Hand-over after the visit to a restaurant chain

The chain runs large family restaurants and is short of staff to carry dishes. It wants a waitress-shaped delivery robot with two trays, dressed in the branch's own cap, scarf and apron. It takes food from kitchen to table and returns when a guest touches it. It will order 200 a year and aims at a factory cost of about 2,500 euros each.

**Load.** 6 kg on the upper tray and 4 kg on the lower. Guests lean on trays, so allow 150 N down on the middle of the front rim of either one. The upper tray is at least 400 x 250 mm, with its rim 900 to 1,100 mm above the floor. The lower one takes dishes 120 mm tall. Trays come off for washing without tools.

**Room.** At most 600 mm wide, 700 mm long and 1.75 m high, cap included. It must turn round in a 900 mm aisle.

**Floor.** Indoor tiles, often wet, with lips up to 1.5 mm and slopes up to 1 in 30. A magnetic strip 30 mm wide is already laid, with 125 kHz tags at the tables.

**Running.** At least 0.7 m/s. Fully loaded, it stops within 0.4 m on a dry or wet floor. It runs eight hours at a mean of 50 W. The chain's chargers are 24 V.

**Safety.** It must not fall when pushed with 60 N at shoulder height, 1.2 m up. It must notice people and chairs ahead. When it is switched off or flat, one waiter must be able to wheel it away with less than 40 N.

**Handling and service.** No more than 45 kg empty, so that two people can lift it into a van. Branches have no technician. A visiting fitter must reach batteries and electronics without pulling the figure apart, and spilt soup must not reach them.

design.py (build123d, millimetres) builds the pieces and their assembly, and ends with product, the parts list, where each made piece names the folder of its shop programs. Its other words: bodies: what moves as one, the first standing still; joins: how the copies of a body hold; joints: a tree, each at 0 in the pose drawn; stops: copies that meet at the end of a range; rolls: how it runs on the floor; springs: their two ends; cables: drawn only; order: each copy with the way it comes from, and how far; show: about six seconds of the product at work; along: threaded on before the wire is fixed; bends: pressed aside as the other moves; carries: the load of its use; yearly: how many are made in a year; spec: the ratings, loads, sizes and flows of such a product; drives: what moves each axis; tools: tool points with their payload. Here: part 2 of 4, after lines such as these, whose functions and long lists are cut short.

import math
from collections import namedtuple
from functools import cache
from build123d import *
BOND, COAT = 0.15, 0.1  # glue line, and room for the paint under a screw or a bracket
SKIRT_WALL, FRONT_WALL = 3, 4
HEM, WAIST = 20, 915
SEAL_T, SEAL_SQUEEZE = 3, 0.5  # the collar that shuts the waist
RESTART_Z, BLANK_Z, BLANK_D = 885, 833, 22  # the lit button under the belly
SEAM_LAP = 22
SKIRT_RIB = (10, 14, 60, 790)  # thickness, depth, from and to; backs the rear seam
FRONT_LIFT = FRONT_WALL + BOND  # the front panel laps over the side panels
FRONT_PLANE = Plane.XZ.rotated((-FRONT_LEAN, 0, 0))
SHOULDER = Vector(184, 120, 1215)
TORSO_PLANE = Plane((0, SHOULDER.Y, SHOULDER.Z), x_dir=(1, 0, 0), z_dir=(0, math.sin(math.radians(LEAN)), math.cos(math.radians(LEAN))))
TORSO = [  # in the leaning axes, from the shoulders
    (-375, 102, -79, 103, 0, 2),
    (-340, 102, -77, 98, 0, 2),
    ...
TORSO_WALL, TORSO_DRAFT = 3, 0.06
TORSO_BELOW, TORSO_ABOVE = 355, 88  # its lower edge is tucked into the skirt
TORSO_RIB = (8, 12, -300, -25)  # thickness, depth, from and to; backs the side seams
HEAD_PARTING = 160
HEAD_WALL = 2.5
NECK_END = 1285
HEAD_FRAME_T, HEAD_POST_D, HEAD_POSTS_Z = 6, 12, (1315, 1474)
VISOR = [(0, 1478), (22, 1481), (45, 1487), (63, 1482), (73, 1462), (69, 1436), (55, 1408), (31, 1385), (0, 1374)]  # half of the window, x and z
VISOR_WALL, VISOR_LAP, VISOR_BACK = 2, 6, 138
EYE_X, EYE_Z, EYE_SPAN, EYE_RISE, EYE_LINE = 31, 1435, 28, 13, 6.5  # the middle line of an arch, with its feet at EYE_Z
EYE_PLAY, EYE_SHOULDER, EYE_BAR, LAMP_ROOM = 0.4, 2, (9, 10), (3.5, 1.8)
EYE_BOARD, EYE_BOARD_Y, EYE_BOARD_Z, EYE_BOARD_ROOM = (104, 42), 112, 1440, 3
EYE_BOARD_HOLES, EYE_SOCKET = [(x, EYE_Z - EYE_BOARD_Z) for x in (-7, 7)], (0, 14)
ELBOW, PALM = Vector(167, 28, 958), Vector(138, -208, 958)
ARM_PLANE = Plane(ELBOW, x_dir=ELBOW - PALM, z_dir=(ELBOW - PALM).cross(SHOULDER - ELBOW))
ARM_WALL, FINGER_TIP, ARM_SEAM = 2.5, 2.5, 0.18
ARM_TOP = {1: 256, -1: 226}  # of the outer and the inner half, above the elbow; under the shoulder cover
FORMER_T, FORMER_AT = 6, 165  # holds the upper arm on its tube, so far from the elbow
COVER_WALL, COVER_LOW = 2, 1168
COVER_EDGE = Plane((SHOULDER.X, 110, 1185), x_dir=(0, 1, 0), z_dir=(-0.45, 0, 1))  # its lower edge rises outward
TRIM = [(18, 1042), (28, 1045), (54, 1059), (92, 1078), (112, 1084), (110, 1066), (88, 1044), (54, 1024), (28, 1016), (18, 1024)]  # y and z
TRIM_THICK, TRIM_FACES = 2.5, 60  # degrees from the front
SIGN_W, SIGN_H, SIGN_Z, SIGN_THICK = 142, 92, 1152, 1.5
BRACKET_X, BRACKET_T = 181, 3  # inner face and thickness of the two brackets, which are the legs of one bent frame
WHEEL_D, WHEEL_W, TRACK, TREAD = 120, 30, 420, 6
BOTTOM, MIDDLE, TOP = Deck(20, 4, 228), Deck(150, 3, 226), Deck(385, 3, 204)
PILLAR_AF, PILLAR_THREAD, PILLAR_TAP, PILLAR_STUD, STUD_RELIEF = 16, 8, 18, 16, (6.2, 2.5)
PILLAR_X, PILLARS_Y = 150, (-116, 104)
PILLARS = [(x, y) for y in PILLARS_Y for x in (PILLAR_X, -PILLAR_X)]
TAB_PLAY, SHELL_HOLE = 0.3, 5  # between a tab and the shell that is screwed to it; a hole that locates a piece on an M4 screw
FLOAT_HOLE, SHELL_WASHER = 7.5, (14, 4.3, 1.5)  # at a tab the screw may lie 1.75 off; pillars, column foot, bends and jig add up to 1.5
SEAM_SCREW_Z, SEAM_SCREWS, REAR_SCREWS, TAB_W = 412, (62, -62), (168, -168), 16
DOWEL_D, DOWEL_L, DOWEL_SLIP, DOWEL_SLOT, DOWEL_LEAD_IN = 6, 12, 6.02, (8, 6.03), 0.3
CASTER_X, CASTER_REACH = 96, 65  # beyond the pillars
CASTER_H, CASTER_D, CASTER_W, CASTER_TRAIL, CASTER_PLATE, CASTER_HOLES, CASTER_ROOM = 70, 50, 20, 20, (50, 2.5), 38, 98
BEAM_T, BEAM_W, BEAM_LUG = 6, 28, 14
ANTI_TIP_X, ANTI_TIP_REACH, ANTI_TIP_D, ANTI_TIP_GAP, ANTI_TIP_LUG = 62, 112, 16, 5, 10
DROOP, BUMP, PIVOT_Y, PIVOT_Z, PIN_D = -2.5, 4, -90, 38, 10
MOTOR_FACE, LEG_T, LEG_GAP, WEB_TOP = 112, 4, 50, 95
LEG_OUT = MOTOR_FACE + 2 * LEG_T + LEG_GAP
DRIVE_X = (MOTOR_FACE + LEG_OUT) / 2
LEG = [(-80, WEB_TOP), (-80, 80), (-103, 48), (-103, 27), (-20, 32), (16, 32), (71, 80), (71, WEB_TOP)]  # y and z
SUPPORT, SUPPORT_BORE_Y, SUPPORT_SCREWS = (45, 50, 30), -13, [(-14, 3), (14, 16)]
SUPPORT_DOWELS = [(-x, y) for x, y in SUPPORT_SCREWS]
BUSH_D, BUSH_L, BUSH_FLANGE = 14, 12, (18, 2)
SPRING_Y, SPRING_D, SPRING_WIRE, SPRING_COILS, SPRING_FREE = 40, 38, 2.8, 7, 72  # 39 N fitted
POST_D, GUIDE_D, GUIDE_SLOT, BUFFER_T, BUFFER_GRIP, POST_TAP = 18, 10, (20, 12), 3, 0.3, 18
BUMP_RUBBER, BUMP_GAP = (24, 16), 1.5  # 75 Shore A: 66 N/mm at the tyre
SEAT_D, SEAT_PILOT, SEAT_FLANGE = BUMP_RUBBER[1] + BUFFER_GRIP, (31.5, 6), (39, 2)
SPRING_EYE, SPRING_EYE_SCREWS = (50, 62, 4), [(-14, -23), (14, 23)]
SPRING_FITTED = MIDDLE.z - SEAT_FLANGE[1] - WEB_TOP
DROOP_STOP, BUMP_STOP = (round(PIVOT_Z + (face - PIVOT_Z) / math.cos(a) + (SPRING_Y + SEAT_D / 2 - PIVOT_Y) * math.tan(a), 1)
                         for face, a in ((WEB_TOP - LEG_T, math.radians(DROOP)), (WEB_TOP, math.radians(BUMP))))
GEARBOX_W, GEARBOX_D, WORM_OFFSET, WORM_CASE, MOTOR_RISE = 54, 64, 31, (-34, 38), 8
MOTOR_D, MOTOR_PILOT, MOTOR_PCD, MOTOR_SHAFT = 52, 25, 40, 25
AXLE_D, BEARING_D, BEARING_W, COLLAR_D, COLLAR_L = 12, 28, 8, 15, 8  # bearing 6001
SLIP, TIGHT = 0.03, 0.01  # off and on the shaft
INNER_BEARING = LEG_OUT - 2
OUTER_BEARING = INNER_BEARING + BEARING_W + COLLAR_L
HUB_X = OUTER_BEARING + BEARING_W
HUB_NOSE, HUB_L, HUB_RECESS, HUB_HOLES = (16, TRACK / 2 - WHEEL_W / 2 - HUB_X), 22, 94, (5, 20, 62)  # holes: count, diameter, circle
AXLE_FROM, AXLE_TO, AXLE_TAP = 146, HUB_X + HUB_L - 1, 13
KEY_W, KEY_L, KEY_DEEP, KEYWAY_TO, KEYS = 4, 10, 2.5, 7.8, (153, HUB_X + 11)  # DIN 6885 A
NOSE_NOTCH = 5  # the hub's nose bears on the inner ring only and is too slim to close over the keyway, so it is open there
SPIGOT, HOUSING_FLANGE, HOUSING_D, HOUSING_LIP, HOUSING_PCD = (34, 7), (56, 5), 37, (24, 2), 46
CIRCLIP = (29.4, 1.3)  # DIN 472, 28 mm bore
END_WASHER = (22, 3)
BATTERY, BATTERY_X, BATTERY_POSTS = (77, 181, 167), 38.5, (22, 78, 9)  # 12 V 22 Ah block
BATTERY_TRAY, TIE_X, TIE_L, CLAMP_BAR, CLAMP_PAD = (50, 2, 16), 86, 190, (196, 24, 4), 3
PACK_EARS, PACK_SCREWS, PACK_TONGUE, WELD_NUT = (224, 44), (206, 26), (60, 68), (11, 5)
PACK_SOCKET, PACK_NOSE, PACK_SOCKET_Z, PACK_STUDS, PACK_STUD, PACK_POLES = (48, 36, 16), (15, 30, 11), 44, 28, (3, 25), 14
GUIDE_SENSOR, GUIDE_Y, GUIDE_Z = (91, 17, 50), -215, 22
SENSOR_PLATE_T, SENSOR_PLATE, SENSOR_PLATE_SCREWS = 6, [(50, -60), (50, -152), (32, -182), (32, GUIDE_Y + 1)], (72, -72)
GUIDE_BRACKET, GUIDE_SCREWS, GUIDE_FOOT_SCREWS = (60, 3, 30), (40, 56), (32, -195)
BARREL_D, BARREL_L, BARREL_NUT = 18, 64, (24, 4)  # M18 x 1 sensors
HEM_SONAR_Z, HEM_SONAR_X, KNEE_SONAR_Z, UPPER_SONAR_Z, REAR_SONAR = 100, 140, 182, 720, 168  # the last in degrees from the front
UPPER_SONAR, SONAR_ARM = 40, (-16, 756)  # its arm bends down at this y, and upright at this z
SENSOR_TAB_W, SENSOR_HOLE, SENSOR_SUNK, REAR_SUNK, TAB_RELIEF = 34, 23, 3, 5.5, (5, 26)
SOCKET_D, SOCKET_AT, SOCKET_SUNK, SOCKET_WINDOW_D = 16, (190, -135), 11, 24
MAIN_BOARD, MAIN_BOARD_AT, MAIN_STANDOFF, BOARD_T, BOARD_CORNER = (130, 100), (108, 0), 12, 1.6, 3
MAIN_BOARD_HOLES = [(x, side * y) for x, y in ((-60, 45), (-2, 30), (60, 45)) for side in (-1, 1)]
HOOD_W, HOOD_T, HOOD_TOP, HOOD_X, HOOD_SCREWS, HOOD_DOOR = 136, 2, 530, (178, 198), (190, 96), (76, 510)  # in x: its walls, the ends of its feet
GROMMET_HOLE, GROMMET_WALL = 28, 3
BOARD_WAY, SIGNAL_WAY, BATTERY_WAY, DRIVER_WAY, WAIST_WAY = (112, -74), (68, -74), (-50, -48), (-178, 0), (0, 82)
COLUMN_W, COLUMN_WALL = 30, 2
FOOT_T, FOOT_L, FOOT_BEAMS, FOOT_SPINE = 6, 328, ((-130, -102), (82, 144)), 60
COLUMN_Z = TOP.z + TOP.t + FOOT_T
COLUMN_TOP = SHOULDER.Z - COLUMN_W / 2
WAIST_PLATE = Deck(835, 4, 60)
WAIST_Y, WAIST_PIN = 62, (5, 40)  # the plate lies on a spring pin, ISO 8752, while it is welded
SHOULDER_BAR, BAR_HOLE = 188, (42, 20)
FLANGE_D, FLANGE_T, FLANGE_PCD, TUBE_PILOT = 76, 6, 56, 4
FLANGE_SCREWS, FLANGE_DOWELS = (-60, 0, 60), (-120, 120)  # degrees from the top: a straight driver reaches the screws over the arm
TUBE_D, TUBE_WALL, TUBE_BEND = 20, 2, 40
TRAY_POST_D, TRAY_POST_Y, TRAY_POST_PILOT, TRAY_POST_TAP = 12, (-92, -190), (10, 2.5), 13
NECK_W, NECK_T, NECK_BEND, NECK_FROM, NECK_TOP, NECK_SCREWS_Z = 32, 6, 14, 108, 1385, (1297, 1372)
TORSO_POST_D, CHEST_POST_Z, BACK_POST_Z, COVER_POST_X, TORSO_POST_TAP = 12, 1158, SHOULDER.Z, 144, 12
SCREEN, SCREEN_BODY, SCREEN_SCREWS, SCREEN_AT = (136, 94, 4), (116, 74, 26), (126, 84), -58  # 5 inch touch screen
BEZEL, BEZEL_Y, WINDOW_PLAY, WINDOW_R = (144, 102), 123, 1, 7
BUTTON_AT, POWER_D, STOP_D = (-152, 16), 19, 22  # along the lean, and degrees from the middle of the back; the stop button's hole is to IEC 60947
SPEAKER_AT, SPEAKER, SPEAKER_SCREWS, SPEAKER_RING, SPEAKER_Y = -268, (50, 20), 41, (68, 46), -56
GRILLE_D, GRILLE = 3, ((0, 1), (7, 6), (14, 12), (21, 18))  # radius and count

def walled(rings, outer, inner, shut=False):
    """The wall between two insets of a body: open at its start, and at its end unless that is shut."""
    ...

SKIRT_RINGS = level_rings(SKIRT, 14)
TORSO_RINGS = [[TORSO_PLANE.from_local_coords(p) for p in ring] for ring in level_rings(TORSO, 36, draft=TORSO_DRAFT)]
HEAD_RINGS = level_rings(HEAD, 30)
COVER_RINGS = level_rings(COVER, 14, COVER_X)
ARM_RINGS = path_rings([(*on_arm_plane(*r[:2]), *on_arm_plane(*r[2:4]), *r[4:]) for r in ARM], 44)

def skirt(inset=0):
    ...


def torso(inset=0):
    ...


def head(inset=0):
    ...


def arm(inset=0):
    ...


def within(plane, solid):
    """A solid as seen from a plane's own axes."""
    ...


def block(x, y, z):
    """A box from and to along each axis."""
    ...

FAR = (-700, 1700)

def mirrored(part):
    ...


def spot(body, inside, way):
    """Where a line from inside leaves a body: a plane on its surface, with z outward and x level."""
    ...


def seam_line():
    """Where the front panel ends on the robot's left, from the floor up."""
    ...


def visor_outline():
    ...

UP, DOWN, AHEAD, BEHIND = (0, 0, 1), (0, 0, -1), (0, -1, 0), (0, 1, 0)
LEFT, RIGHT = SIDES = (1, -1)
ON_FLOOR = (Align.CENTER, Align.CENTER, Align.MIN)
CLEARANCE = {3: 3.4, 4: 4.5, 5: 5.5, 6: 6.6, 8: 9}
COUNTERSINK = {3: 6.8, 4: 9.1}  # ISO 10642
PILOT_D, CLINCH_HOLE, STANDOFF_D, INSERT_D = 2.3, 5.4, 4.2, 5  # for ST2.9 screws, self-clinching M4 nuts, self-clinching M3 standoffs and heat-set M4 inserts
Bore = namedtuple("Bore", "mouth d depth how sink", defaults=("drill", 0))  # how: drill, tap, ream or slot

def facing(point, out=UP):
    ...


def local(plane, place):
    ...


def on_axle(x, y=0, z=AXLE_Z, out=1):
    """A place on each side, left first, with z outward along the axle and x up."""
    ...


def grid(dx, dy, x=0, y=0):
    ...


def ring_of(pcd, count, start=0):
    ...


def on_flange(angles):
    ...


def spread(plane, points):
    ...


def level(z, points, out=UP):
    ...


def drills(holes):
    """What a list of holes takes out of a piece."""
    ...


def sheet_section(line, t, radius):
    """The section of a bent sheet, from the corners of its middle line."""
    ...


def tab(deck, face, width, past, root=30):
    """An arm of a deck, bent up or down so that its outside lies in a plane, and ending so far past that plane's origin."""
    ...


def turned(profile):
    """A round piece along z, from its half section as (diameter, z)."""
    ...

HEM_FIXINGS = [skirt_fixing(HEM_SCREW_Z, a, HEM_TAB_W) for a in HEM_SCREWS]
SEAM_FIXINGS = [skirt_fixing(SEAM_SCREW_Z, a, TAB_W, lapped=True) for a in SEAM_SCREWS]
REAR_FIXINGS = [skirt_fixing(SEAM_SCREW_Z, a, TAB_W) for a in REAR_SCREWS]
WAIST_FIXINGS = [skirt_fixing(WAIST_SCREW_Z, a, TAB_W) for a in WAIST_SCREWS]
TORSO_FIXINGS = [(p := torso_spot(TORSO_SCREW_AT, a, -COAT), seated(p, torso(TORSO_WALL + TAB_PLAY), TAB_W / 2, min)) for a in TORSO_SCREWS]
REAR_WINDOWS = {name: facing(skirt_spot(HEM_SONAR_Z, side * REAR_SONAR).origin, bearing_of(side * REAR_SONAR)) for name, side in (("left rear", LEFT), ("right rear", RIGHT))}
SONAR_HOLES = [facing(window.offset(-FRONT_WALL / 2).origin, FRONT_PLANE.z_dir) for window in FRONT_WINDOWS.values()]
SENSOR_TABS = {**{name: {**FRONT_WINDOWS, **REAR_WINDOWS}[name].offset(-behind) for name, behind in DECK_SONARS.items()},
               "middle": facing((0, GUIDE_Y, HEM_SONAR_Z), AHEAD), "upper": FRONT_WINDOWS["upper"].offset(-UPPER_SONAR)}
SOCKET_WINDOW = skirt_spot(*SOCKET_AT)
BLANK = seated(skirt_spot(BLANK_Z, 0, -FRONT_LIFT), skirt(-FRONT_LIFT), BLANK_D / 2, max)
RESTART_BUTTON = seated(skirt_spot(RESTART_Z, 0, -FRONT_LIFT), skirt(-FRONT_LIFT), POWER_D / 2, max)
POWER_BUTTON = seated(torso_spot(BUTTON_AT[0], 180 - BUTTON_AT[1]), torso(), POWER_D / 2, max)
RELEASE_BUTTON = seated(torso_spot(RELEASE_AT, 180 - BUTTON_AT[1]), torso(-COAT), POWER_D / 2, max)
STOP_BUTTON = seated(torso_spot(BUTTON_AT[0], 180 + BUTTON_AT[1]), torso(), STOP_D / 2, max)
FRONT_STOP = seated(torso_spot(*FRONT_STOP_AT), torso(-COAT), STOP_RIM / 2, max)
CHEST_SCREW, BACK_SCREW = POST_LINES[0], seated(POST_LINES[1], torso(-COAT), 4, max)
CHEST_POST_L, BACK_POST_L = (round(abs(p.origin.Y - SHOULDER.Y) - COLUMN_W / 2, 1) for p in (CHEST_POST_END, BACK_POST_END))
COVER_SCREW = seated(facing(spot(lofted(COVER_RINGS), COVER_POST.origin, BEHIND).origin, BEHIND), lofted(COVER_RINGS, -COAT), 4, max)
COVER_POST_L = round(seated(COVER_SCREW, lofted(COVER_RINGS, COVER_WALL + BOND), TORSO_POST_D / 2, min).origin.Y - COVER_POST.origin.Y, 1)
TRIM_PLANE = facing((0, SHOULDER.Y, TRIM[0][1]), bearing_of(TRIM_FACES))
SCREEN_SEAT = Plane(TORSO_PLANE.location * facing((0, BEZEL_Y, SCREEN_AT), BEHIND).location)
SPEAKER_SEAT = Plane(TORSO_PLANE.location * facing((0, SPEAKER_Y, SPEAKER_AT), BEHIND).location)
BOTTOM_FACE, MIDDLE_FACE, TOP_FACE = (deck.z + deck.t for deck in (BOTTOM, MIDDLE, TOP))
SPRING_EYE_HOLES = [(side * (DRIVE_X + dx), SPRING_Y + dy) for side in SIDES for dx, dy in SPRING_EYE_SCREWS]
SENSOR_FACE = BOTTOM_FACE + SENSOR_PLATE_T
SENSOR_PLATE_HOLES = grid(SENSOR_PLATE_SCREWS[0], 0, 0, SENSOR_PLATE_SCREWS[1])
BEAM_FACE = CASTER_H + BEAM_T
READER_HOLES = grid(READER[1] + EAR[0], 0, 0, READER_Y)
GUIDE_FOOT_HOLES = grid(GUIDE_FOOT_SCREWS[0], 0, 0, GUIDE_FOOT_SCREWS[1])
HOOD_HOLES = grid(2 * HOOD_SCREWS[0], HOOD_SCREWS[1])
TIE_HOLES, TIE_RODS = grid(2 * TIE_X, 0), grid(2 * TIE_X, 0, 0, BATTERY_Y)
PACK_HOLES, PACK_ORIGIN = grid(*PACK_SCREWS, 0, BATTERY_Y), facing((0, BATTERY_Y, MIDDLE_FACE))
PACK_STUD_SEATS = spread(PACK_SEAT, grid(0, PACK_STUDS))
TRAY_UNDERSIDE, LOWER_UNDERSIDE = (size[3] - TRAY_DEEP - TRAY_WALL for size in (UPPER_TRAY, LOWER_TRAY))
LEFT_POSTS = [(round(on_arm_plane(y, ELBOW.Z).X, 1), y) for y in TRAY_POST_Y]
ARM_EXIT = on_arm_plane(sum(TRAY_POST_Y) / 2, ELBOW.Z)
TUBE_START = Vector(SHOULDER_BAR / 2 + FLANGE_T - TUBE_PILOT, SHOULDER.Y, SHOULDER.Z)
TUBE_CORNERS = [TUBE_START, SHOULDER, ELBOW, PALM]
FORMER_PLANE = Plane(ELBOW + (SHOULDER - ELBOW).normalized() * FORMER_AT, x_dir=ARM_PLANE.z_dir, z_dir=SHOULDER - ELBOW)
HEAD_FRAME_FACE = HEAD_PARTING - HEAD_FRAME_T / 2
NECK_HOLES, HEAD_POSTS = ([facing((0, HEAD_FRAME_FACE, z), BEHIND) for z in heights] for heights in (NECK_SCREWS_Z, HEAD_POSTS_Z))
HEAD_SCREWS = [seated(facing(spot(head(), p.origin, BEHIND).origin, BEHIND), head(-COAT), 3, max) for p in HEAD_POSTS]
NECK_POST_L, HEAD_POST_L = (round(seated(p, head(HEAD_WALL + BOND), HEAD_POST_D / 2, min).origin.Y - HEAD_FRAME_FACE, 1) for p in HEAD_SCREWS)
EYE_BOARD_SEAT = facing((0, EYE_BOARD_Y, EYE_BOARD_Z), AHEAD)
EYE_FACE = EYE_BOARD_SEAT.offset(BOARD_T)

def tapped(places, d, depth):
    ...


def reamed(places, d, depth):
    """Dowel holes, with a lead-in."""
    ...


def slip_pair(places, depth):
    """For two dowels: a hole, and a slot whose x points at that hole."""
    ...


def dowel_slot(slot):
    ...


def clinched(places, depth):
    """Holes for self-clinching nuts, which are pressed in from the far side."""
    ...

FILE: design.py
STUD = [(0, -PILLAR_STUD), (STUD_RELIEF[0], -PILLAR_STUD), (PILLAR_THREAD, 1 - PILLAR_STUD), (PILLAR_THREAD, -STUD_RELIEF[1]), (STUD_RELIEF[0], -STUD_RELIEF[1]), (STUD_RELIEF[0], 0), (0, 0)]
PILLAR_L = {"Short pillar": CASTER_H - BOTTOM_FACE, "Lower pillar": MIDDLE.z - BEAM_FACE, "Upper pillar": TOP.z - MIDDLE_FACE}


def pillar(length, stud=True):
    """Hexagon bar, tapped at its top, where a socket drives it; its foot is a stud, or is tapped too."""
    with BuildPart() as post:
        with BuildSketch():
            RegularPolygon(PILLAR_AF / 2, 6, major_radius=False)
        extrude(amount=length)
        add(drills(tapped([facing((0, 0, length))], PILLAR_THREAD, PILLAR_TAP)), mode=Mode.SUBTRACT)
        if stud:
            add(turned(STUD))
        else:
            add(drills(tapped([facing((0, 0, 0), DOWN)], PILLAR_THREAD, PILLAR_TAP)), mode=Mode.SUBTRACT)
    return post.part


def make_short_pillar():
    return pillar(PILLAR_L["Short pillar"], stud=False)


def make_lower_pillar():
    return pillar(PILLAR_L["Lower pillar"])


def make_upper_pillar():
    return pillar(PILLAR_L["Upper pillar"])


CASTER_BEAM_HOLES = tapped(level(BEAM_T, [p for side in SIDES for p in grid(CASTER_HOLES, CASTER_HOLES, side * CASTER_X, -CASTER_REACH)]), 5, BEAM_T)


def make_caster_beam():
    """Clamped in two pillars, it reaches out to two casters and two anti-tip feet; its origin lies between the pillars."""
    pad = CASTER_PLATE[0] / 2 + 2
    inner, outer, near, far = CASTER_X - pad, CASTER_X + pad, pad - CASTER_REACH, -pad - CASTER_REACH
    toe, tip = ANTI_TIP_X - ANTI_TIP_LUG, -ANTI_TIP_REACH - ANTI_TIP_LUG
    half = [(inner, near), (PILLAR_X - BEAM_LUG, BEAM_LUG), (PILLAR_X + BEAM_LUG, BEAM_LUG), (PILLAR_X + BEAM_LUG, near), (outer, far),
            (ANTI_TIP_X + ANTI_TIP_LUG, tip), (toe, tip), (toe, near - BEAM_W)]
    with BuildPart() as beam:
        with BuildSketch() as outline:
            Polygon(*half[::-1], *[(-x, y) for x, y in half], align=None)
            fillet(outline.vertices(), 8)
            with GridLocations(2 * PILLAR_X, 0, 2, 1):
                Circle(CLEARANCE[8] / 2, mode=Mode.SUBTRACT)
            with Locations(*grid(2 * ANTI_TIP_X, 0, 0, -ANTI_TIP_REACH)):
                Circle(CLEARANCE[6] / 2, mode=Mode.SUBTRACT)
        extrude(amount=BEAM_T, dir=UP)
        add(drills(CASTER_BEAM_HOLES), mode=Mode.SUBTRACT)
    return beam.part


ANTI_TIP_L, ANTI_TIP_CHAMFER = CASTER_H - ANTI_TIP_GAP, 2
ANTI_TIP = [(0, 0), (ANTI_TIP_D - 2 * ANTI_TIP_CHAMFER, 0), (ANTI_TIP_D, ANTI_TIP_CHAMFER), (ANTI_TIP_D, ANTI_TIP_L), (6, ANTI_TIP_L), (6, ANTI_TIP_L - POST_TAP), (0, ANTI_TIP_L - POST_TAP)]


def make_anti_tip_foot():
    """Aluminium, as two of them stand beside the guide sensor."""
    return turned(ANTI_TIP)


def make_drip_cover():
    """A roof over main board, rail and the batteries' grommet; a door in each wall gives way to the breaker and the plugs."""
    wall, toe = HOOD_X
    foot, roof = TOP_FACE + HOOD_T / 2, HOOD_TOP - HOOD_T / 2
    half = [(toe, foot), (wall, foot), (wall, roof)]
    with BuildPart() as cover:
        with BuildSketch(Plane.XZ):
            add(sheet_section([*half, *[(-x, z) for x, z in half[::-1]]], HOOD_T, HOOD_T + 1))
        extrude(amount=HOOD_W / 2, both=True)
        with BuildSketch(Plane.YZ):
            RectangleRounded(*HOOD_DOOR, 10, align=(Align.CENTER, Align.MIN))
        extrude(amount=toe, both=True, mode=Mode.SUBTRACT)
        toes = cover.edges().filter_by(Axis.Z).group_by(Axis.X)
        fillet(toes[0] + toes[-1], 5)
        with Locations(*level(foot + HOOD_T, HOOD_HOLES)):
            Hole(CLEARANCE[4] / 2, 2 * HOOD_T)
    return cover.part


SENSOR_PLATE_INSERTS = [Bore(p, INSERT_D, SENSOR_PLATE_T) for p in level(SENSOR_FACE, GUIDE_FOOT_HOLES + READER_HOLES)]


def make_sensor_plate():
    """Plastic: it holds the card reader 30 mm  clear of the steel bottom plate."""
    with BuildPart() as plate:
        with BuildSketch(Plane.XY.offset(BOTTOM_FACE)) as outline:
            Polygon(*SENSOR_PLATE[::-1], *[(-x, y) for x, y in SENSOR_PLATE], align=None)
            fillet(outline.vertices(), 6)
            with Locations(*SENSOR_PLATE_HOLES):
                Circle(SHELL_HOLE / 2, mode=Mode.SUBTRACT)
        extrude(amount=SENSOR_PLATE_T, dir=UP)
        add(drills(SENSOR_PLATE_INSERTS), mode=Mode.SUBTRACT)
    return plate.part


GUIDE_HOLES = [facing((x, GUIDE_Y, z), AHEAD) for x, z in grid(GUIDE_SCREWS[0], 0, 0, GUIDE_SCREWS[1])]
SENSOR_BRACKET_HOLES = clinched(GUIDE_HOLES, GUIDE_BRACKET[1])


def make_sensor_bracket():
    """Aluminium, so that it does not bend the field of the floor strip; above the guide sensor it holds an ultrasonic one."""
    width, t, foot = GUIDE_BRACKET
    with BuildPart() as bracket:
        with BuildSketch(Plane.YZ):
            add(sheet_section([(GUIDE_Y + foot, SENSOR_FACE + t / 2), (GUIDE_Y + t / 2, SENSOR_FACE + t / 2), (GUIDE_Y + t / 2, HEM_SONAR_Z + SENSOR_TAB_W / 2)], t, t + 1))
        extrude(amount=width / 2, both=True)
        with Locations(*GUIDE_FOOT_HOLES):
            Hole(CLEARANCE[4] / 2)
        add(drills([*SENSOR_BRACKET_HOLES, Bore(SENSOR_TABS["middle"], BARREL_D + 0.5, t)]), mode=Mode.SUBTRACT)
    return bracket.part


BATTERY_TRAY_HOLES = [Bore(local(PACK_ORIGIN, p), PACK_STUD[0], BATTERY_TRAY[1]) for p in PACK_STUD_SEATS]


def make_battery_tray():
    """A lip at each end, two at each side, and between those an ear for a tie rod and two screws. A tongue on the rear lip carries the socket."""
    lip_w, t, lip_h = BATTERY_TRAY

    def channel(inside, height=lip_h):
        return sheet_section([(-inside - 1.5 * t, lip_h), (-inside - 1.5 * t, t / 2), (inside + 1.5 * t, t / 2), (inside + 1.5 * t, height)], t, t)

    with BuildPart() as tray:
        for half_width, height in ((BATTERY[0] - 5, lip_h), (PACK_TONGUE[0] / 2, PACK_TONGUE[1])):
            with BuildSketch(Plane.YZ):
                add(channel(BATTERY[1] / 2, height))
            extrude(amount=half_width, both=True)
        fillet(tray.edges().filter_by(Axis.Y).group_by(Axis.Z)[-1], 5)
        with BuildSketch(Plane.XZ.offset(lip_w), Plane.XZ.offset(-lip_w)):
            add(channel(BATTERY[0]))
        extrude(amount=lip_w / 2, both=True)
        with BuildSketch():
            RectangleRounded(*PACK_EARS, 5)
        extrude(amount=t)
        with Locations(*TIE_HOLES):
            Hole(CLEARANCE[6] / 2)
        with Locations(*grid(*PACK_SCREWS)):
            Hole(SHELL_HOLE / 2)
        add(drills(BATTERY_TRAY_HOLES), mode=Mode.SUBTRACT)
    return tray.part


def make_battery_bar():
    with BuildPart() as bar:
        with BuildSketch():
            SlotOverall(*CLAMP_BAR[:2])
            with Locations(*TIE_HOLES):
                Circle(CLEARANCE[6] / 2, mode=Mode.SUBTRACT)
        extrude(amount=CLAMP_BAR[2])
    return bar.part


def make_battery_pad():
    with BuildPart() as pad:
        with BuildSketch():
            RectangleRounded(2 * BATTERY[0] - 4, CLAMP_BAR[1], 3)
        extrude(amount=CLAMP_PAD)
    return pad.part


# ================================================================ drives
LEG_HOLES = [*tapped([*spread(on_axle(LEG_OUT)[0], ring_of(HOUSING_PCD, 4)), *level(WEB_TOP, SPRING_EYE_HOLES[:2])], 4, LEG_T),
             Bore(on_axle(LEG_OUT, PIVOT_Y, PIVOT_Z)[0], PIN_D, LEG_OUT - MOTOR_FACE, "ream"),
             *(Bore(p, CLEARANCE[5], LEG_T) for p in spread(on_axle(MOTOR_FACE, out=-1)[0], ring_of(MOTOR_PCD, 4, 45 + MOTOR_RISE)))]


@cache
def make_left_motor_bracket():
    """A channel over the coupling: the motor is on its inner leg, the bearings on its outer leg, the spring on its web."""
    inner, outer, top = MOTOR_FACE + LEG_T / 2, LEG_OUT - LEG_T / 2, WEB_TOP - LEG_T / 2
    with BuildPart() as bracket:
        with BuildSketch(Plane.YZ.offset(MOTOR_FACE)) as leg:
            Polygon(*LEG, align=None)
            fillet(leg.vertices().filter_by(lambda v: v.Y < WEB_TOP), 10)
        extrude(amount=LEG_OUT - MOTOR_FACE)
        with BuildSketch(Plane.XZ):
            add(sheet_section([(inner, 0), (inner, top), (outer, top), (outer, 0)], LEG_T, LEG_T))
        extrude(amount=150, both=True, mode=Mode.INTERSECT)
        with BuildSketch(on_axle(MOTOR_FACE)[0]):
            Circle(MOTOR_PILOT / 2 + 0.15)
        extrude(amount=LEG_T, mode=Mode.SUBTRACT)
        with BuildSketch(on_axle(LEG_OUT)[0]):
            Circle(SPIGOT[0] / 2 + 0.15)
            for turn in (45, -45):  # a straight driver reaches the motor's screws through these
                SlotCenterToCenter(MOTOR_PCD, 9.5, rotation=turn - MOTOR_RISE)
        extrude(amount=-LEG_T, mode=Mode.SUBTRACT)
        with BuildSketch(facing((DRIVE_X, SPRING_Y, WEB_TOP))):
            SlotOverall(*GUIDE_SLOT, rotation=90)
        extrude(amount=-LEG_T, mode=Mode.SUBTRACT)
        add(drills(LEG_HOLES), mode=Mode.SUBTRACT)
    return bracket.part


def make_right_motor_bracket():
    return mirrored(make_left_motor_bracket())


def make_spring_eye():
    """Keeps the spring's foot in place on the motor bracket."""
    with BuildPart() as eye:
        with BuildSketch():
            RectangleRounded(*SPRING_EYE[:2], 6)
            Circle(SPRING_D / 2 + 1, mode=Mode.SUBTRACT)
            with Locations(*SPRING_EYE_SCREWS):
                Circle(CLEARANCE[4] / 2, mode=Mode.SUBTRACT)
        extrude(amount=SPRING_EYE[2])
    return eye.part


SUPPORT_TAP, SUPPORT_REAM, LEAD_IN = 16, 10, 0.5


def make_pivot_support():
    """Two dowels set it square on the bottom plate."""
    length, width, height = SUPPORT
    with BuildPart() as support:
        Box(length, width, height, align=ON_FLOOR)
        with Locations(*on_axle(length / 2, SUPPORT_BORE_Y, PIVOT_Z - BOTTOM_FACE)):
            CounterSinkHole(BUSH_D / 2, BUSH_D / 2 + LEAD_IN, length / 2, 90)
        add(drills([*tapped(level(0, SUPPORT_SCREWS, DOWN), 6, SUPPORT_TAP), *reamed(level(0, SUPPORT_DOWELS, DOWN), DOWEL_D, SUPPORT_REAM)]), mode=Mode.SUBTRACT)
    return support.part


# Half sections of the turned pieces, as (diameter, z)
BUSH_FIT, PIN_FIT = BUSH_D + 0.05, PIN_D - 0.1  # pressing closes a bush's bore by 0.04
BUSH = [(PIN_D, BUSH_FLANGE[1]), (PIN_D, -BUSH_L), (BUSH_FIT - 1, -BUSH_L), (BUSH_FIT, 1 - BUSH_L), (BUSH_FIT, 0), (BUSH_FLANGE[0], 0), BUSH_FLANGE]
PIN_GRIP, PIN_HEAD, PIN_GROOVE = LEG_OUT - MOTOR_FACE + 1, (14, 3), (8, 1.1)  # groove for DIN 6799
PIN_TIP = -PIN_GRIP - PIN_GROOVE[1] - 3
PIN = [(0, PIN_TIP), (PIN_FIT - 1.6, PIN_TIP), (PIN_FIT, PIN_TIP + 0.8), (PIN_FIT, PIN_TIP + 3), (PIN_GROOVE[0], PIN_TIP + 3), (PIN_GROOVE[0], -PIN_GRIP), (PIN_FIT, -PIN_GRIP),
       (PIN_FIT, 0), (PIN_HEAD[0], 0), PIN_HEAD, (0, PIN_HEAD[1])]
POST_SHOULDER, POST_L = DROOP_STOP - BUFFER_T - BOTTOM_FACE, MIDDLE.z - BOTTOM_FACE
GUIDE_POST = [(6, 0), (POST_D, 0), (POST_D, POST_SHOULDER), (GUIDE_D, POST_SHOULDER), (GUIDE_D, POST_L - LEAD_IN), (GUIDE_D - 2 * LEAD_IN, POST_L), (6, POST_L),
              (6, POST_L - POST_TAP), (0, POST_L - POST_TAP), (0, POST_TAP), (6, POST_TAP)]
SEAT_BORE, SEAT_END = 10.2, BUMP_STOP - MIDDLE.z
SPRING_SEAT = [(SEAT_BORE, 0), (SEAT_BORE, SEAT_END), (SEAT_D, SEAT_END), (SEAT_D, -SEAT_PILOT[1]), (SEAT_PILOT[0], -SEAT_PILOT[1]), (SEAT_PILOT[0], -SEAT_FLANGE[1]),
               (SEAT_FLANGE[0], -SEAT_FLANGE[1]), (SEAT_FLANGE[0], 0)]
BORE_END, GROOVE_END = HUB_X - LEG_OUT, INNER_BEARING - LEG_OUT
HOUSING_END = BORE_END + HOUSING_LIP[1]
HOUSING_OUTSIDE = [(SPIGOT[0] - 2 * LEAD_IN, -SPIGOT[1]), (SPIGOT[0], LEAD_IN - SPIGOT[1]), (SPIGOT[0], 0), (HOUSING_FLANGE[0], 0), HOUSING_FLANGE, (HOUSING_D, HOUSING_FLANGE[1]),
                   (HOUSING_D, HOUSING_END - LEAD_IN), (HOUSING_D - 2 * LEAD_IN, HOUSING_END)]
HOUSING_INSIDE = [(HOUSING_LIP[0], HOUSING_END), (HOUSING_LIP[0], BORE_END), (BEARING_D, BORE_END), (BEARING_D, GROOVE_END), (CIRCLIP[0], GROOVE_END),
                  (CIRCLIP[0], GROOVE_END - CIRCLIP[1]), (BEARING_D, GROOVE_END - CIRCLIP[1]), (BEARING_D, LEAD_IN - SPIGOT[1]), (BEARING_D + 2 * LEAD_IN, -SPIGOT[1])]
AXLE = [(d, x - AXLE_FROM) for d, x in [
    (0, AXLE_FROM), (AXLE_D - 1.6, AXLE_FROM), (AXLE_D - SLIP, AXLE_FROM + 0.8), (AXLE_D - SLIP, INNER_BEARING - 2), (AXLE_D + TIGHT, INNER_BEARING - 1), (AXLE_D + TIGHT, INNER_BEARING + BEARING_W),
    (COLLAR_D, INNER_BEARING + BEARING_W), (COLLAR_D, OUTER_BEARING), (AXLE_D + TIGHT, OUTER_BEARING), (AXLE_D + TIGHT, HUB_X - 1), (AXLE_D - SLIP, HUB_X), (AXLE_D - SLIP, AXLE_TO - 0.8),
    (AXLE_D - 1.6, AXLE_TO), (5, AXLE_TO), (5, AXLE_TO - AXLE_TAP), (0, AXLE_TO - AXLE_TAP)]]
RIM_D, RIM_END = WHEEL_D - 2 * TREAD, HUB_NOSE[1] + WHEEL_W
HUB = [(AXLE_D + 2 * LEAD_IN, 0), (HUB_NOSE[0], 0), HUB_NOSE, (RIM_D, HUB_NOSE[1]), (RIM_D, RIM_END), (HUB_RECESS, RIM_END), (HUB_RECESS, HUB_L), (AXLE_D, HUB_L), (AXLE_D, LEAD_IN)]
HOUSING_HOLES = [Bore(p, CLEARANCE[4], HOUSING_FLANGE[1]) for p in level(HOUSING_FLANGE[1], ring_of(HOUSING_PCD, 4))]


def make_pivot_bush():
    return turned(BUSH)


def make_pivot_pin():
    return turned(PIN)


def make_guide_post():
    return turned(GUIDE_POST)


def make_spring_seat():
    """Guides the spring and carries the bump rubber; its end stops the drive's rise."""
    return turned(SPRING_SEAT)


def washer(outside, bore, thickness):
    with BuildPart() as disc:
        with BuildSketch():
            Circle(outside / 2)
            Circle(bore / 2, mode=Mode.SUBTRACT)
        extrude(amount=thickness)
    return disc.part


def make_buffer():
    return washer(POST_D + 2, GUIDE_D - BUFFER_GRIP, BUFFER_T)


BUMP_RUBBER_L = MIDDLE.z - SEAT_PILOT[1] - WEB_TOP - BUMP_GAP


def make_bump_rubber():
    return washer(*BUMP_RUBBER, BUMP_RUBBER_L)


def make_spring():
    return washer(SPRING_D, SPRING_D - 2 * SPRING_WIRE, SPRING_FITTED)


def make_end_washer():
    return washer(END_WASHER[0], CLEARANCE[5], END_WASHER[1])


def make_bearing_housing():
    with BuildPart() as housing:
        add(turned(HOUSING_OUTSIDE + HOUSING_INSIDE))
        add(drills(HOUSING_HOLES), mode=Mode.SUBTRACT)
    return housing.part


def keyseat(z):
    return Plane((AXLE_D / 2 - KEY_DEEP, 0, z), x_dir=UP, z_dir=(1, 0, 0))


def make_axle():
    with BuildPart() as axle:
        add(turned(AXLE))
        with BuildSketch(*[keyseat(x - AXLE_FROM) for x in KEYS]):
            SlotOverall(KEY_L, KEY_W)
        extrude(amount=KEY_W, mode=Mode.SUBTRACT)
    return axle.part


def make_wheel_hub():
    count, d, pcd = HUB_HOLES
    with BuildPart() as hub:
        add(turned(HUB))
        add(block((0, KEYWAY_TO), (-KEY_W / 2, KEY_W / 2), (0, HUB_L)), mode=Mode.SUBTRACT)
        with BuildSketch():
            Rectangle(HUB_NOSE[0], NOSE_NOTCH, align=(Align.MIN, Align.CENTER))
        extrude(amount=HUB_NOSE[1], mode=Mode.SUBTRACT)
        with PolarLocations(pcd / 2, count):
            Hole(d / 2)
    return hub.part


def make_tyre():
    """Moulded on the hub."""
    with BuildPart() as tyre:
        with BuildSketch(Plane.XZ) as section:
            with Locations((RIM_D / 2, HUB_NOSE[1])):
                Rectangle(TREAD, WHEEL_W, align=(Align.MIN, Align.MIN))
            fillet(section.vertices().group_by(Axis.X)[-1], 4)
        revolve(axis=Axis.Z)
    return tyre.part


# ================================================================ welded frame
def make_column_foot():
    with BuildPart() as foot:
        with BuildSketch() as outline:
            for front, back in FOOT_BEAMS:
                with Locations((0, (front + back) / 2)):
                    Rectangle(FOOT_L, back - front)
            with Locations((0, PILLARS_Y[0])):
                Rectangle(FOOT_SPINE, PILLARS_Y[1] - PILLARS_Y[0], align=(Align.CENTER, Align.MIN))
            fillet(outline.vertices(), 12)
            with Locations(*PILLARS):
                Circle(CLEARANCE[8] / 2, mode=Mode.SUBTRACT)
            with Locations((0, SHOULDER.Y)):
                Circle(5, mode=Mode.SUBTRACT)  # vents the column
        extrude(amount=FOOT_T)
    return foot.part


def square_tube(length):
    with BuildPart() as tube:
        with BuildSketch():
            RectangleRounded(COLUMN_W, COLUMN_W, 2 * COLUMN_WALL)
            RectangleRounded(COLUMN_W - 2 * COLUMN_WALL, COLUMN_W - 2 * COLUMN_WALL, COLUMN_WALL, mode=Mode.SUBTRACT)
        extrude(amount=length)
    return tube.part


COLUMN_HOLES = [Bore(facing((COLUMN_W / 2, 0, WAIST_PLATE.z - WAIST_PIN[0] / 2 - COLUMN_Z), (1, 0, 0)), WAIST_PIN[0], COLUMN_W)]


def make_column():
    with BuildPart() as column:
        add(square_tube(COLUMN_TOP - COLUMN_Z))
        add(drills(COLUMN_HOLES), mode=Mode.SUBTRACT)
    return column.part


SHOULDER_BAR_HOLES = [Bore(facing((-COLUMN_W / 2, 0, SHOULDER_BAR / 2 + BAR_HOLE[0]), (-1, 0, 0)), BAR_HOLE[1], COLUMN_WALL)]


def make_shoulder_bar():
    with BuildPart() as bar:
        add(square_tube(SHOULDER_BAR))
        add(drills(SHOULDER_BAR_HOLES), mode=Mode.SUBTRACT)  # the trays' lead goes in here, plug first
    return bar.part


WAIST_PLATE_HOLES = tapped([behind for _, behind in WAIST_FIXINGS + TORSO_FIXINGS], 4, WAIST_PLATE.t)

def make_waist_plate():
    """A spider: four arms hold the skirt, four the torso, and one the ultrasonic sensor. It is tapped after welding, from the column's foot."""
    middle = Vector(0, WAIST_Y, WAIST_PLATE.z)
    with BuildPart() as plate:
        with BuildSketch(Plane.XY.offset(WAIST_PLATE.z)):
            with Locations((0, WAIST_Y)):
                Circle(WAIST_PLATE.r)
            with Locations((0, SHOULDER.Y)):
                RectangleRounded(COLUMN_W + 18, COLUMN_W + 24, 6)
        extrude(amount=WAIST_PLATE.t)
        for _, behind in WAIST_FIXINGS + TORSO_FIXINGS:
            add(tab(WAIST_PLATE, behind, TAB_W, 8, math.dist(tuple(behind.origin)[:2], tuple(middle)[:2]) - 45))
        with BuildSketch(Plane.YZ):
            flat, upright = WAIST_PLATE.z + WAIST_PLATE.t / 2, SENSOR_TABS["upper"].origin.Y + WAIST_PLATE.t / 2
            add(sheet_section([(WAIST_Y, flat), (SONAR_ARM[0], flat), (upright, SONAR_ARM[1]), (upright, UPPER_SONAR_Z - SENSOR_TAB_W / 2)], WAIST_PLATE.t, WAIST_PLATE.t + 1))
        extrude(amount=SENSOR_TAB_W / 2, both=True)
        with BuildSketch(Plane.XY.offset(WAIST_PLATE.z)):
            with Locations((0, SHOULDER.Y)):
                RectangleRounded(COLUMN_W + 0.4, COLUMN_W + 0.4, 2 * COLUMN_WALL)
            with Locations(WAIST_WAY):
                Circle(GROMMET_HOLE / 2)
        extrude(amount=WAIST_PLATE.t, mode=Mode.SUBTRACT)
        add(drills([*WAIST_PLATE_HOLES, Bore(SENSOR_TABS["upper"], BARREL_D + 0.5, WAIST_PLATE.t)]), mode=Mode.SUBTRACT)
    return plate.part


SHOULDER_PLATE_HOLES = [*tapped(level(FLANGE_T, on_flange(FLANGE_SCREWS)), 6, FLANGE_T), *reamed(level(FLANGE_T, on_flange(FLANGE_DOWELS)), DOWEL_D, FLANGE_T)]


def make_shoulder_plate():
    with BuildPart() as plate:
        add(washer(FLANGE_D, TUBE_D + 0.5, FLANGE_T))
        add(drills(SHOULDER_PLATE_HOLES), mode=Mode.SUBTRACT)
    return plate.part


# Two dowels clock each arm and take the trays' moment. Hole and slot are cut after welding, with the arm held by its tray posts.
ARM_FLANGE_HOLES = [Bore(p, CLEARANCE[6], FLANGE_T) for p in level(0, on_flange(FLANGE_SCREWS), DOWN)]
ARM_FLANGE_SEAT, ARM_FLANGE_SLOT = slip_pair(level(0, on_flange(FLANGE_DOWELS), DOWN), FLANGE_T)


def make_arm_flange():
    with BuildPart() as flange:
        add(washer(FLANGE_D, TUBE_D + 0.3, FLANGE_T))
        add([*drills([*ARM_FLANGE_HOLES, ARM_FLANGE_SEAT]), dowel_slot(ARM_FLANGE_SLOT)], mode=Mode.SUBTRACT)
    return flange.part


TUBE_HOLES = [Bore(p, TRAY_POST_PILOT[0], TUBE_D / 4) for p in level(ELBOW.Z + TUBE_D / 2, LEFT_POSTS)]
LEAD_WAY = Vector(-ARM_PLANE.x_dir.Y, ARM_PLANE.x_dir.X, 0)  # out of the wrist, toward the other hand
TUBE_LEAD_HOLE = Bore(facing(ARM_EXIT + LEAD_WAY * (TUBE_D / 2), LEAD_WAY), 11, TUBE_D / 4)


def arm_tube(holes):
    with BuildPart() as tube:
        with BuildLine() as path:
            FilletPolyline(*TUBE_CORNERS, radius=TUBE_BEND)
        with BuildSketch(Plane(TUBE_START, z_dir=(1, 0, 0))):
            Circle(TUBE_D / 2)
            Circle(TUBE_D / 2 - TUBE_WALL, mode=Mode.SUBTRACT)
        sweep(path=path.wire())
        add(drills(holes), mode=Mode.SUBTRACT)
    return tube.part


def make_left_arm_tube():
    return arm_tube([*TUBE_HOLES, TUBE_LEAD_HOLE])


def make_right_arm_tube():
    return mirrored(arm_tube(TUBE_HOLES))


TRAY_POST_L = TRAY_UNDERSIDE - BRACKET_T - ELBOW.Z - TUBE_D / 2
TRAY_POST = [(0, -TRAY_POST_PILOT[1]), (TRAY_POST_PILOT[0] - 0.2, -TRAY_POST_PILOT[1]), (TRAY_POST_PILOT[0] - 0.2, 0), (TRAY_POST_D, 0), (TRAY_POST_D, TRAY_POST_L),
             (4, TRAY_POST_L), (4, TRAY_POST_L - TRAY_POST_TAP), (0, TRAY_POST_L - TRAY_POST_TAP)]


def make_tray_post():
    return turned(TRAY_POST)


def torso_post(length, thread):
    with BuildPart() as post:
        Cylinder(TORSO_POST_D / 2, length, align=ON_FLOOR)
        with Locations((0, 0, length)):
            Hole(thread / 2, TORSO_POST_TAP)
    return post.part


def make_chest_post():
    return torso_post(CHEST_POST_L, 3)


def make_back_post():
    return torso_post(BACK_POST_L, 4)


def make_cover_post():
    return torso_post(COVER_POST_L, 4)


NECK_BRACKET_HOLES = tapped(NECK_HOLES, 5, NECK_T)


def make_neck_bracket():
    foot, upright = SHOULDER.Z + COLUMN_W / 2 + NECK_T / 2, HEAD_FRAME_FACE - NECK_T / 2
    with BuildPart() as bracket:
        with BuildSketch(Plane.YZ):
            add(sheet_section([(NECK_FROM, foot), (upright, foot), (upright, NECK_TOP)], NECK_T, NECK_BEND))
        extrude(amount=NECK_W / 2, both=True)
        add(drills(NECK_BRACKET_HOLES), mode=Mode.SUBTRACT)
    return bracket.part


# ================================================================ shells
def screw_holes(fixings, wall):
    return [Bore(outside, FLOAT_HOLE, wall + 1) for outside, _ in fixings]


SKIRT_FRONT_HOLES = [*screw_holes(HEM_FIXINGS[:2] + SEAM_FIXINGS + WAIST_FIXINGS[:2], FRONT_WALL),
                     Bore(RESTART_BUTTON, POWER_D + 0.5, FRONT_WALL + 2), Bore(BLANK, BLANK_D + 0.5, FRONT_WALL + 2)]
SKIRT_SIDE_HOLES = [*screw_holes(HEM_FIXINGS[2:4] + REAR_FIXINGS[:1] + WAIST_FIXINGS[2:3], SKIRT_WALL), *screw_holes(SEAM_FIXINGS[:1], FRONT_WALL + SKIRT_WALL),
                    Bore(REAR_WINDOWS["left rear"], SENSOR_HOLE, SKIRT_WALL + 2)]
SOCKET_HOLE = Bore(SOCKET_WINDOW, SOCKET_WINDOW_D, SKIRT_WALL + 1)


def make_skirt_front():
    with BuildPart() as panel:
        add(walled(SKIRT_RINGS, -FRONT_LIFT, -BOND))
        add(block(FAR, FAR, (HEM, WAIST)), mode=Mode.INTERSECT)
        with BuildSketch(FRONT_PLANE.offset(90)):
            with BuildLine():
                left, right = (Spline(*[(side * p.X, FRONT_PLANE.to_local_coords(p).Y) for p in seam_line()]) for side in SIDES)
                Line(left @ 0, right @ 0)
                Line(left @ 1, right @ 1)
            make_face()
        extrude(amount=300, dir=FRONT_PLANE.z_dir, mode=Mode.INTERSECT)
        add(panel.solids().sort_by(Axis.Y)[0], mode=Mode.REPLACE)
        add(drills([*SKIRT_FRONT_HOLES, *(Bore(hole.offset(15), SENSOR_HOLE, 35) for hole in SONAR_HOLES)]), mode=Mode.SUBTRACT)
    return panel.part


@cache
def skirt_side():
    with BuildPart() as panel:
        add(walled(SKIRT_RINGS, 0, SKIRT_WALL))
        add(block(FAR, FAR, (HEM, WAIST)), mode=Mode.INTERSECT)
        with BuildSketch(Plane.YZ.offset(BOND)):
            with BuildLine():
                edge = Spline(*[(p.Y - SEAM_LAP, p.Z) for p in seam_line()])
                Polyline(edge @ 1, (300, (edge @ 1).Y), (300, (edge @ 0).Y), edge @ 0)
            make_face()
        extrude(amount=300, dir=(1, 0, 0), mode=Mode.INTERSECT)
        add(drills(SKIRT_SIDE_HOLES), mode=Mode.SUBTRACT)
    return panel.part


def make_skirt_left():
    return skirt_side()


def make_skirt_right():
    with BuildPart() as panel:
        add(mirrored(skirt_side()))
        add(drills([SOCKET_HOLE]), mode=Mode.SUBTRACT)
    return panel.part


def make_waist_seal():
    """A flat rubber collar that hugs the torso and lies on the skirt's top edge, so that what is spilt runs off outside."""
    with BuildPart() as seal:
        with BuildSketch():
            add(within(Plane.XY.offset(WAIST), skirt(-FRONT_LIFT)).intersect(Face.make_rect(500, 500)))
            add(within(Plane.XY.offset(WAIST + SEAL_T / 2), torso(SEAL_SQUEEZE)).intersect(Face.make_rect(500, 500)), mode=Mode.SUBTRACT)
        extrude(amount=SEAL_T, dir=UP)
    return seal.part


def seam_rib(points, depth, thickness):
    """A flat strip that is bonded on edge behind a seam; points are (out, up) along the wall."""
    with BuildPart() as rib:
        with BuildSketch():
            with BuildLine():
                wall, free = (Spline(*[(out - back, up) for out, up in points]) for back in (0, depth))
                Line(wall @ 0, free @ 0)
                Line(wall @ 1, free @ 1)
            make_face()
        extrude(amount=thickness, dir=UP)
    return rib.part


def steps(start, end, count):
    return [start + (end - start) * k / count for k in range(count + 1)]


def make_skirt_rib():
    thickness, depth, start, end = SKIRT_RIB
    return seam_rib([(spot(skirt(SKIRT_WALL), (thickness / 2, 0, z), BEHIND).origin.Y - BOND / 3, z) for z in steps(start, end, 14)], depth, thickness)


def make_torso_rib():
    thickness, depth, start, end = TORSO_RIB
    inside = [TORSO_PLANE.from_local_coords((0, -thickness / 2, s)) for s in steps(start, end, 12)]
    return seam_rib([((p := TORSO_PLANE.to_local_coords(spot(torso(TORSO_WALL), q, (1, 0, 0)).origin)).X - BOND / 3, p.Z) for q in inside], depth, thickness)


def torso_holes(holes):
    """In the torso's leaning axes, with the half holes for the arm tubes."""
    arms = [Bore(p, TUBE_D + 2, 12) for p in on_axle(TORSO[8][1] + 1, SHOULDER.Y, SHOULDER.Z)]
    return [hole._replace(mouth=local(TORSO_PLANE, hole.mouth)) for hole in holes + arms]


TORSO_FRONT_HOLES = torso_holes([*screw_holes(TORSO_FIXINGS[:2], TORSO_WALL), Bore(CHEST_SCREW, CLEARANCE[3], TORSO_WALL + 1, sink=COUNTERSINK[3]),
                                 Bore(FRONT_STOP, STOP_D + 0.5, TORSO_WALL + 3)])
TORSO_BACK_HOLES = torso_holes([*screw_holes(TORSO_FIXINGS[2:], TORSO_WALL), Bore(BACK_SCREW, SHELL_HOLE, TORSO_WALL + 1),
                                *(Bore(p, POWER_D + 0.5, TORSO_WALL + 2) for p in (POWER_BUTTON, RELEASE_BUTTON)), Bore(STOP_BUTTON, STOP_D + 0.5, TORSO_WALL + 2)])
GRILLE_HOLES = [(x, SPEAKER_AT + z) for radius, count in GRILLE for x, z in ring_of(2 * radius, count)]


def screen_window():
    with BuildSketch(local(TORSO_PLANE, SCREEN_SEAT)) as window:
        RectangleRounded(SCREEN_BODY[0] + 2 * WINDOW_PLAY, SCREEN_BODY[1] + 2 * WINDOW_PLAY, WINDOW_R)
    return window.sketch


def torso_half(side):
    """In the leaning axes; side is -1 for the front, 1 for the back."""
    with BuildPart() as half:
        add(within(TORSO_PLANE, walled(TORSO_RINGS, 0, TORSO_WALL)))
        add(block(FAR, sorted((side * BOND, side * 300)), (-TORSO_BELOW, TORSO_ABOVE)), mode=Mode.INTERSECT)
    return half.part


def make_torso_front():
    with BuildPart() as front:
        add(torso_half(-1))
        with BuildSketch(Plane.XZ):
            with Locations(*GRILLE_HOLES):
                Circle(GRILLE_D / 2)
        extrude(amount=120, mode=Mode.SUBTRACT)
        add(drills(TORSO_FRONT_HOLES), mode=Mode.SUBTRACT)
    return front.part


def make_torso_back():
    with BuildPart() as back:
        add(torso_half(1))
        extrude(screen_window(), amount=-SCREEN_BODY[2], mode=Mode.SUBTRACT)
        add(drills(TORSO_BACK_HOLES), mode=Mode.SUBTRACT)
    return back.part


def make_screen_bezel():
    """Gives the screen a flat seat on the curved back."""
    with BuildPart() as bezel:
        with BuildSketch():
            RectangleRounded(*BEZEL, 10)
        extrude(amount=-30)
        add(within(SCREEN_SEAT, torso(-BOND)), mode=Mode.SUBTRACT)
        extrude(within(local(TORSO_PLANE, SCREEN_SEAT), screen_window()), amount=-30, mode=Mode.SUBTRACT)
        with Locations(*grid(*SCREEN_SCREWS)):
            Hole(PILOT_D / 2, 30)
    return bezel.part


def make_speaker_ring():
    with BuildPart() as ring:
        with BuildSketch():
            Circle(SPEAKER_RING[0] / 2)
            Circle(SPEAKER_RING[1] / 2, mode=Mode.SUBTRACT)
        extrude(amount=-25)
        add(within(SPEAKER_SEAT, torso(TORSO_WALL + BOND)), mode=Mode.INTERSECT)
        with Locations(*grid(SPEAKER_SCREWS, SPEAKER_SCREWS)):
            Hole(PILOT_D / 2, 25)
    return ring.part


def head_half(side):
    with BuildPart() as half:
        add(walled(HEAD_RINGS, 0, HEAD_WALL, shut=True))
        add(block(FAR, sorted((HEAD_PARTING + side * BOND, HEAD_PARTING + side * 200)), (NECK_END, FAR[1])), mode=Mode.INTERSECT)
    return half.part


def make_face_shell():
    with BuildPart() as face:
        add(head_half(-1))
        extrude(visor_outline(), amount=HEAD_PARTING, dir=(0, 1, 0), mode=Mode.SUBTRACT)
    return face.part


HEAD_BACK_HOLES = [Bore(p, CLEARANCE[3], HEAD_WALL + 2) for p in HEAD_SCREWS]


def make_head_back():
    """Its rim lies on the head frame; two screws under cap and scarf hold it."""
    with BuildPart() as back:
        add(head_half(1))
        add(drills(HEAD_BACK_HOLES), mode=Mode.SUBTRACT)
    return back.part


def eye_arcs():
    """The middle lines of the two arches, on the eye board."""
    foot = EYE_Z - EYE_BOARD_Z
    return [Edge.make_three_point_arc((x - EYE_SPAN / 2, foot), (x, foot + EYE_RISE), (x + EYE_SPAN / 2, foot)) for x in (EYE_X, -EYE_X)]


def arches(width):
    with BuildSketch() as pair:
        for arc in eye_arcs():
            SlotArc(arc, width)
    return pair.sketch


def make_visor():
    """Black acrylic, bonded behind the window in the face."""
    with BuildPart() as visor:
        add(walled(HEAD_RINGS, HEAD_WALL + BOND, HEAD_WALL + BOND + VISOR_WALL, shut=True))
        add(block(FAR, (0, VISOR_BACK), (min(z for _, z in VISOR) - VISOR_LAP, max(z for _, z in VISOR) + VISOR_LAP)), mode=Mode.INTERSECT)
        extrude(EYE_BOARD_SEAT.location * arches(EYE_LINE + 2 * EYE_PLAY), amount=60, dir=AHEAD, mode=Mode.SUBTRACT)
    return visor.part


HEAD_FRAME_SEAT = facing((0, HEAD_FRAME_FACE + HEAD_FRAME_T, EYE_BOARD_Z), AHEAD)


def make_head_frame():
    """Backs the seam of the head and is screwed to the neck bracket; the eye board comes out through its window."""
    with BuildPart() as frame:
        with BuildSketch():
            add(within(HEAD_FRAME_SEAT, head(HEAD_WALL + BOND)).intersect(Face.make_rect(400, 400)))
            split(bisect_by=Plane((0, NECK_END - EYE_BOARD_Z, 0), z_dir=BEHIND))
            RectangleRounded(*(size + 2 * EYE_BOARD_ROOM for size in EYE_BOARD), 6, mode=Mode.SUBTRACT)
            for heights, d in ((NECK_SCREWS_Z, CLEARANCE[5]), (HEAD_POSTS_Z, HEAD_POST_D + 2 * BOND)):
                with Locations(*[(0, z - EYE_BOARD_Z) for z in heights]):
                    Circle(d / 2, mode=Mode.SUBTRACT)
        extrude(amount=HEAD_FRAME_T, dir=UP)
    return frame.part


HEAD_POST_PILOT = 12


def head_post(length):
    with BuildPart() as post:
        Cylinder(HEAD_POST_D / 2, length, align=ON_FLOOR)
        with Locations((0, 0, length)):
            Hole(PILOT_D / 2, HEAD_POST_PILOT)
    return post.part


def make_neck_post():
    return head_post(NECK_POST_L)


def make_head_post():
    return head_post(HEAD_POST_L)


def make_eyes():
    """Two blue light guides on a bar that carries the eye board."""
    with BuildPart() as eyes:
        for width, inset in ((EYE_LINE, HEAD_WALL), (EYE_LINE + 2 * EYE_SHOULDER, HEAD_WALL + VISOR_WALL + 2 * BOND)):
            add(extrude(arches(width), amount=60, dir=UP, mode=Mode.PRIVATE) & within(EYE_FACE, head(inset)))
        with Locations((0, EYE_Z - EYE_BOARD_Z)):
            Box(2 * EYE_X - EYE_SPAN, *EYE_BAR, align=ON_FLOOR)
        with Locations(*EYE_BOARD_HOLES):
            Hole(PILOT_D / 2)
        extrude(arches(LAMP_ROOM[0]), amount=LAMP_ROOM[1], dir=UP, mode=Mode.SUBTRACT)
    return eyes.part


def board(size, holes):
    with BuildPart() as laminate:
        with BuildSketch():
            RectangleRounded(*size, BOARD_CORNER)
            with Locations(*holes):
                Circle(3.2 / 2, mode=Mode.SUBTRACT)
        extrude(amount=BOARD_T)
    return laminate.part


def make_eye_board():
    return board(EYE_BOARD, EYE_BOARD_HOLES)


def make_main_board():
    return board(MAIN_BOARD, MAIN_BOARD_HOLES)


ARM_HOLES = [Bore(local(ARM_PLANE, p), TRAY_POST_D + 1, 14) for p in level(TRAY_UNDERSIDE - BRACKET_T, LEFT_POSTS)]
ARM_LEAD_HOLE = Bore(local(ARM_PLANE, facing(spot(arm(), ARM_EXIT, LEAD_WAY).origin, LEAD_WAY)), 10, 8)


@cache
def arm_half(side):
    """Of the left arm, in the arm's plane; side is 1 for the outer half, -1 for the inner."""
    with BuildPart() as half:
        add(within(ARM_PLANE, walled(ARM_RINGS, 0, ARM_WALL, shut=True)))
        for tip, radius in zip(half.faces().filter_by(GeomType.PLANE).sort_by(Axis.X), (FINGER_TIP + ARM_WALL, FINGER_TIP)):
            fillet(half.edges().sort_by_distance(tip.edge().center())[0], radius)
        add(block(FAR, (-100, ARM_TOP[side]), sorted((side * ARM_SEAM / 2, side * 100))), mode=Mode.INTERSECT)
        add(drills(ARM_HOLES), mode=Mode.SUBTRACT)
    return half.part


def make_left_arm_outer():
    return arm_half(1)


def make_left_arm_inner():
    with BuildPart() as half:
        add(arm_half(-1))
        add(drills([ARM_LEAD_HOLE]), mode=Mode.SUBTRACT)
    return half.part


def make_right_arm_outer():
    return mirrored(arm_half(1))


def make_right_arm_inner():
    return mirrored(arm_half(-1))


def make_arm_former():
    """Slips over the tube, and is bonded to it and to both halves of the arm."""
    with BuildPart() as former:
        with BuildSketch():
            add(within(FORMER_PLANE, arm(ARM_WALL + BOND)).intersect(Face.make_rect(120, 120)))
            with Locations((0, 50)):
                SlotCenterToCenter(100, TUBE_D + 2 * BOND, rotation=90, mode=Mode.SUBTRACT)
        extrude(amount=FORMER_T, dir=UP)
    return former.part


SHOULDER_HOLES = [Bore(COVER_SCREW, SHELL_HOLE, COVER_WALL + 1)]


@cache
def make_left_shoulder():
    """A cap sleeve over the top of the arm; moulded, put on the way it leaves its mould, and held by a screw from behind."""
    with BuildPart() as cover:
        add(walled(COVER_RINGS, 0, COVER_WALL, shut=True))
        split(bisect_by=COVER_EDGE, keep=Keep.TOP)
        split(bisect_by=Plane.XY.offset(COVER_LOW), keep=Keep.TOP)
        add(torso(-BOND), mode=Mode.SUBTRACT)
        add(cover.solids().sort_by(SortBy.VOLUME)[-1], mode=Mode.REPLACE)
        add(drills(SHOULDER_HOLES), mode=Mode.SUBTRACT)
    return cover.part


def make_right_shoulder():
    return mirrored(make_left_shoulder())


def trim_outline():
    with BuildSketch() as crescent:
        with BuildLine():
            Spline(*[tuple(TRIM_PLANE.to_local_coords(spot(torso(), (0, y, z), (1, 0, 0)).origin))[:2] for y, z in TRIM], periodic=True)
        make_face()
    return crescent.sketch


@cache
def make_left_trim():
    """The raised crescent under the ribs."""
    with BuildPart() as trim:
        extrude(trim_outline(), amount=200, dir=UP)
        add(within(TRIM_PLANE, torso(-BOND - TRIM_THICK)), mode=Mode.INTERSECT)
        add(within(TRIM_PLANE, torso(-BOND)), mode=Mode.SUBTRACT)
    return trim.part


def make_right_trim():
    return mirrored(make_left_trim())


def make_chest_sign():
    with BuildPart() as sign:
        with Locations((0, 0, SIGN_Z)):
            Box(SIGN_W, 120, SIGN_H)
        add(torso(-BOND - SIGN_THICK), mode=Mode.INTERSECT)
        add(torso(-BOND), mode=Mode.SUBTRACT)
    return sign.part
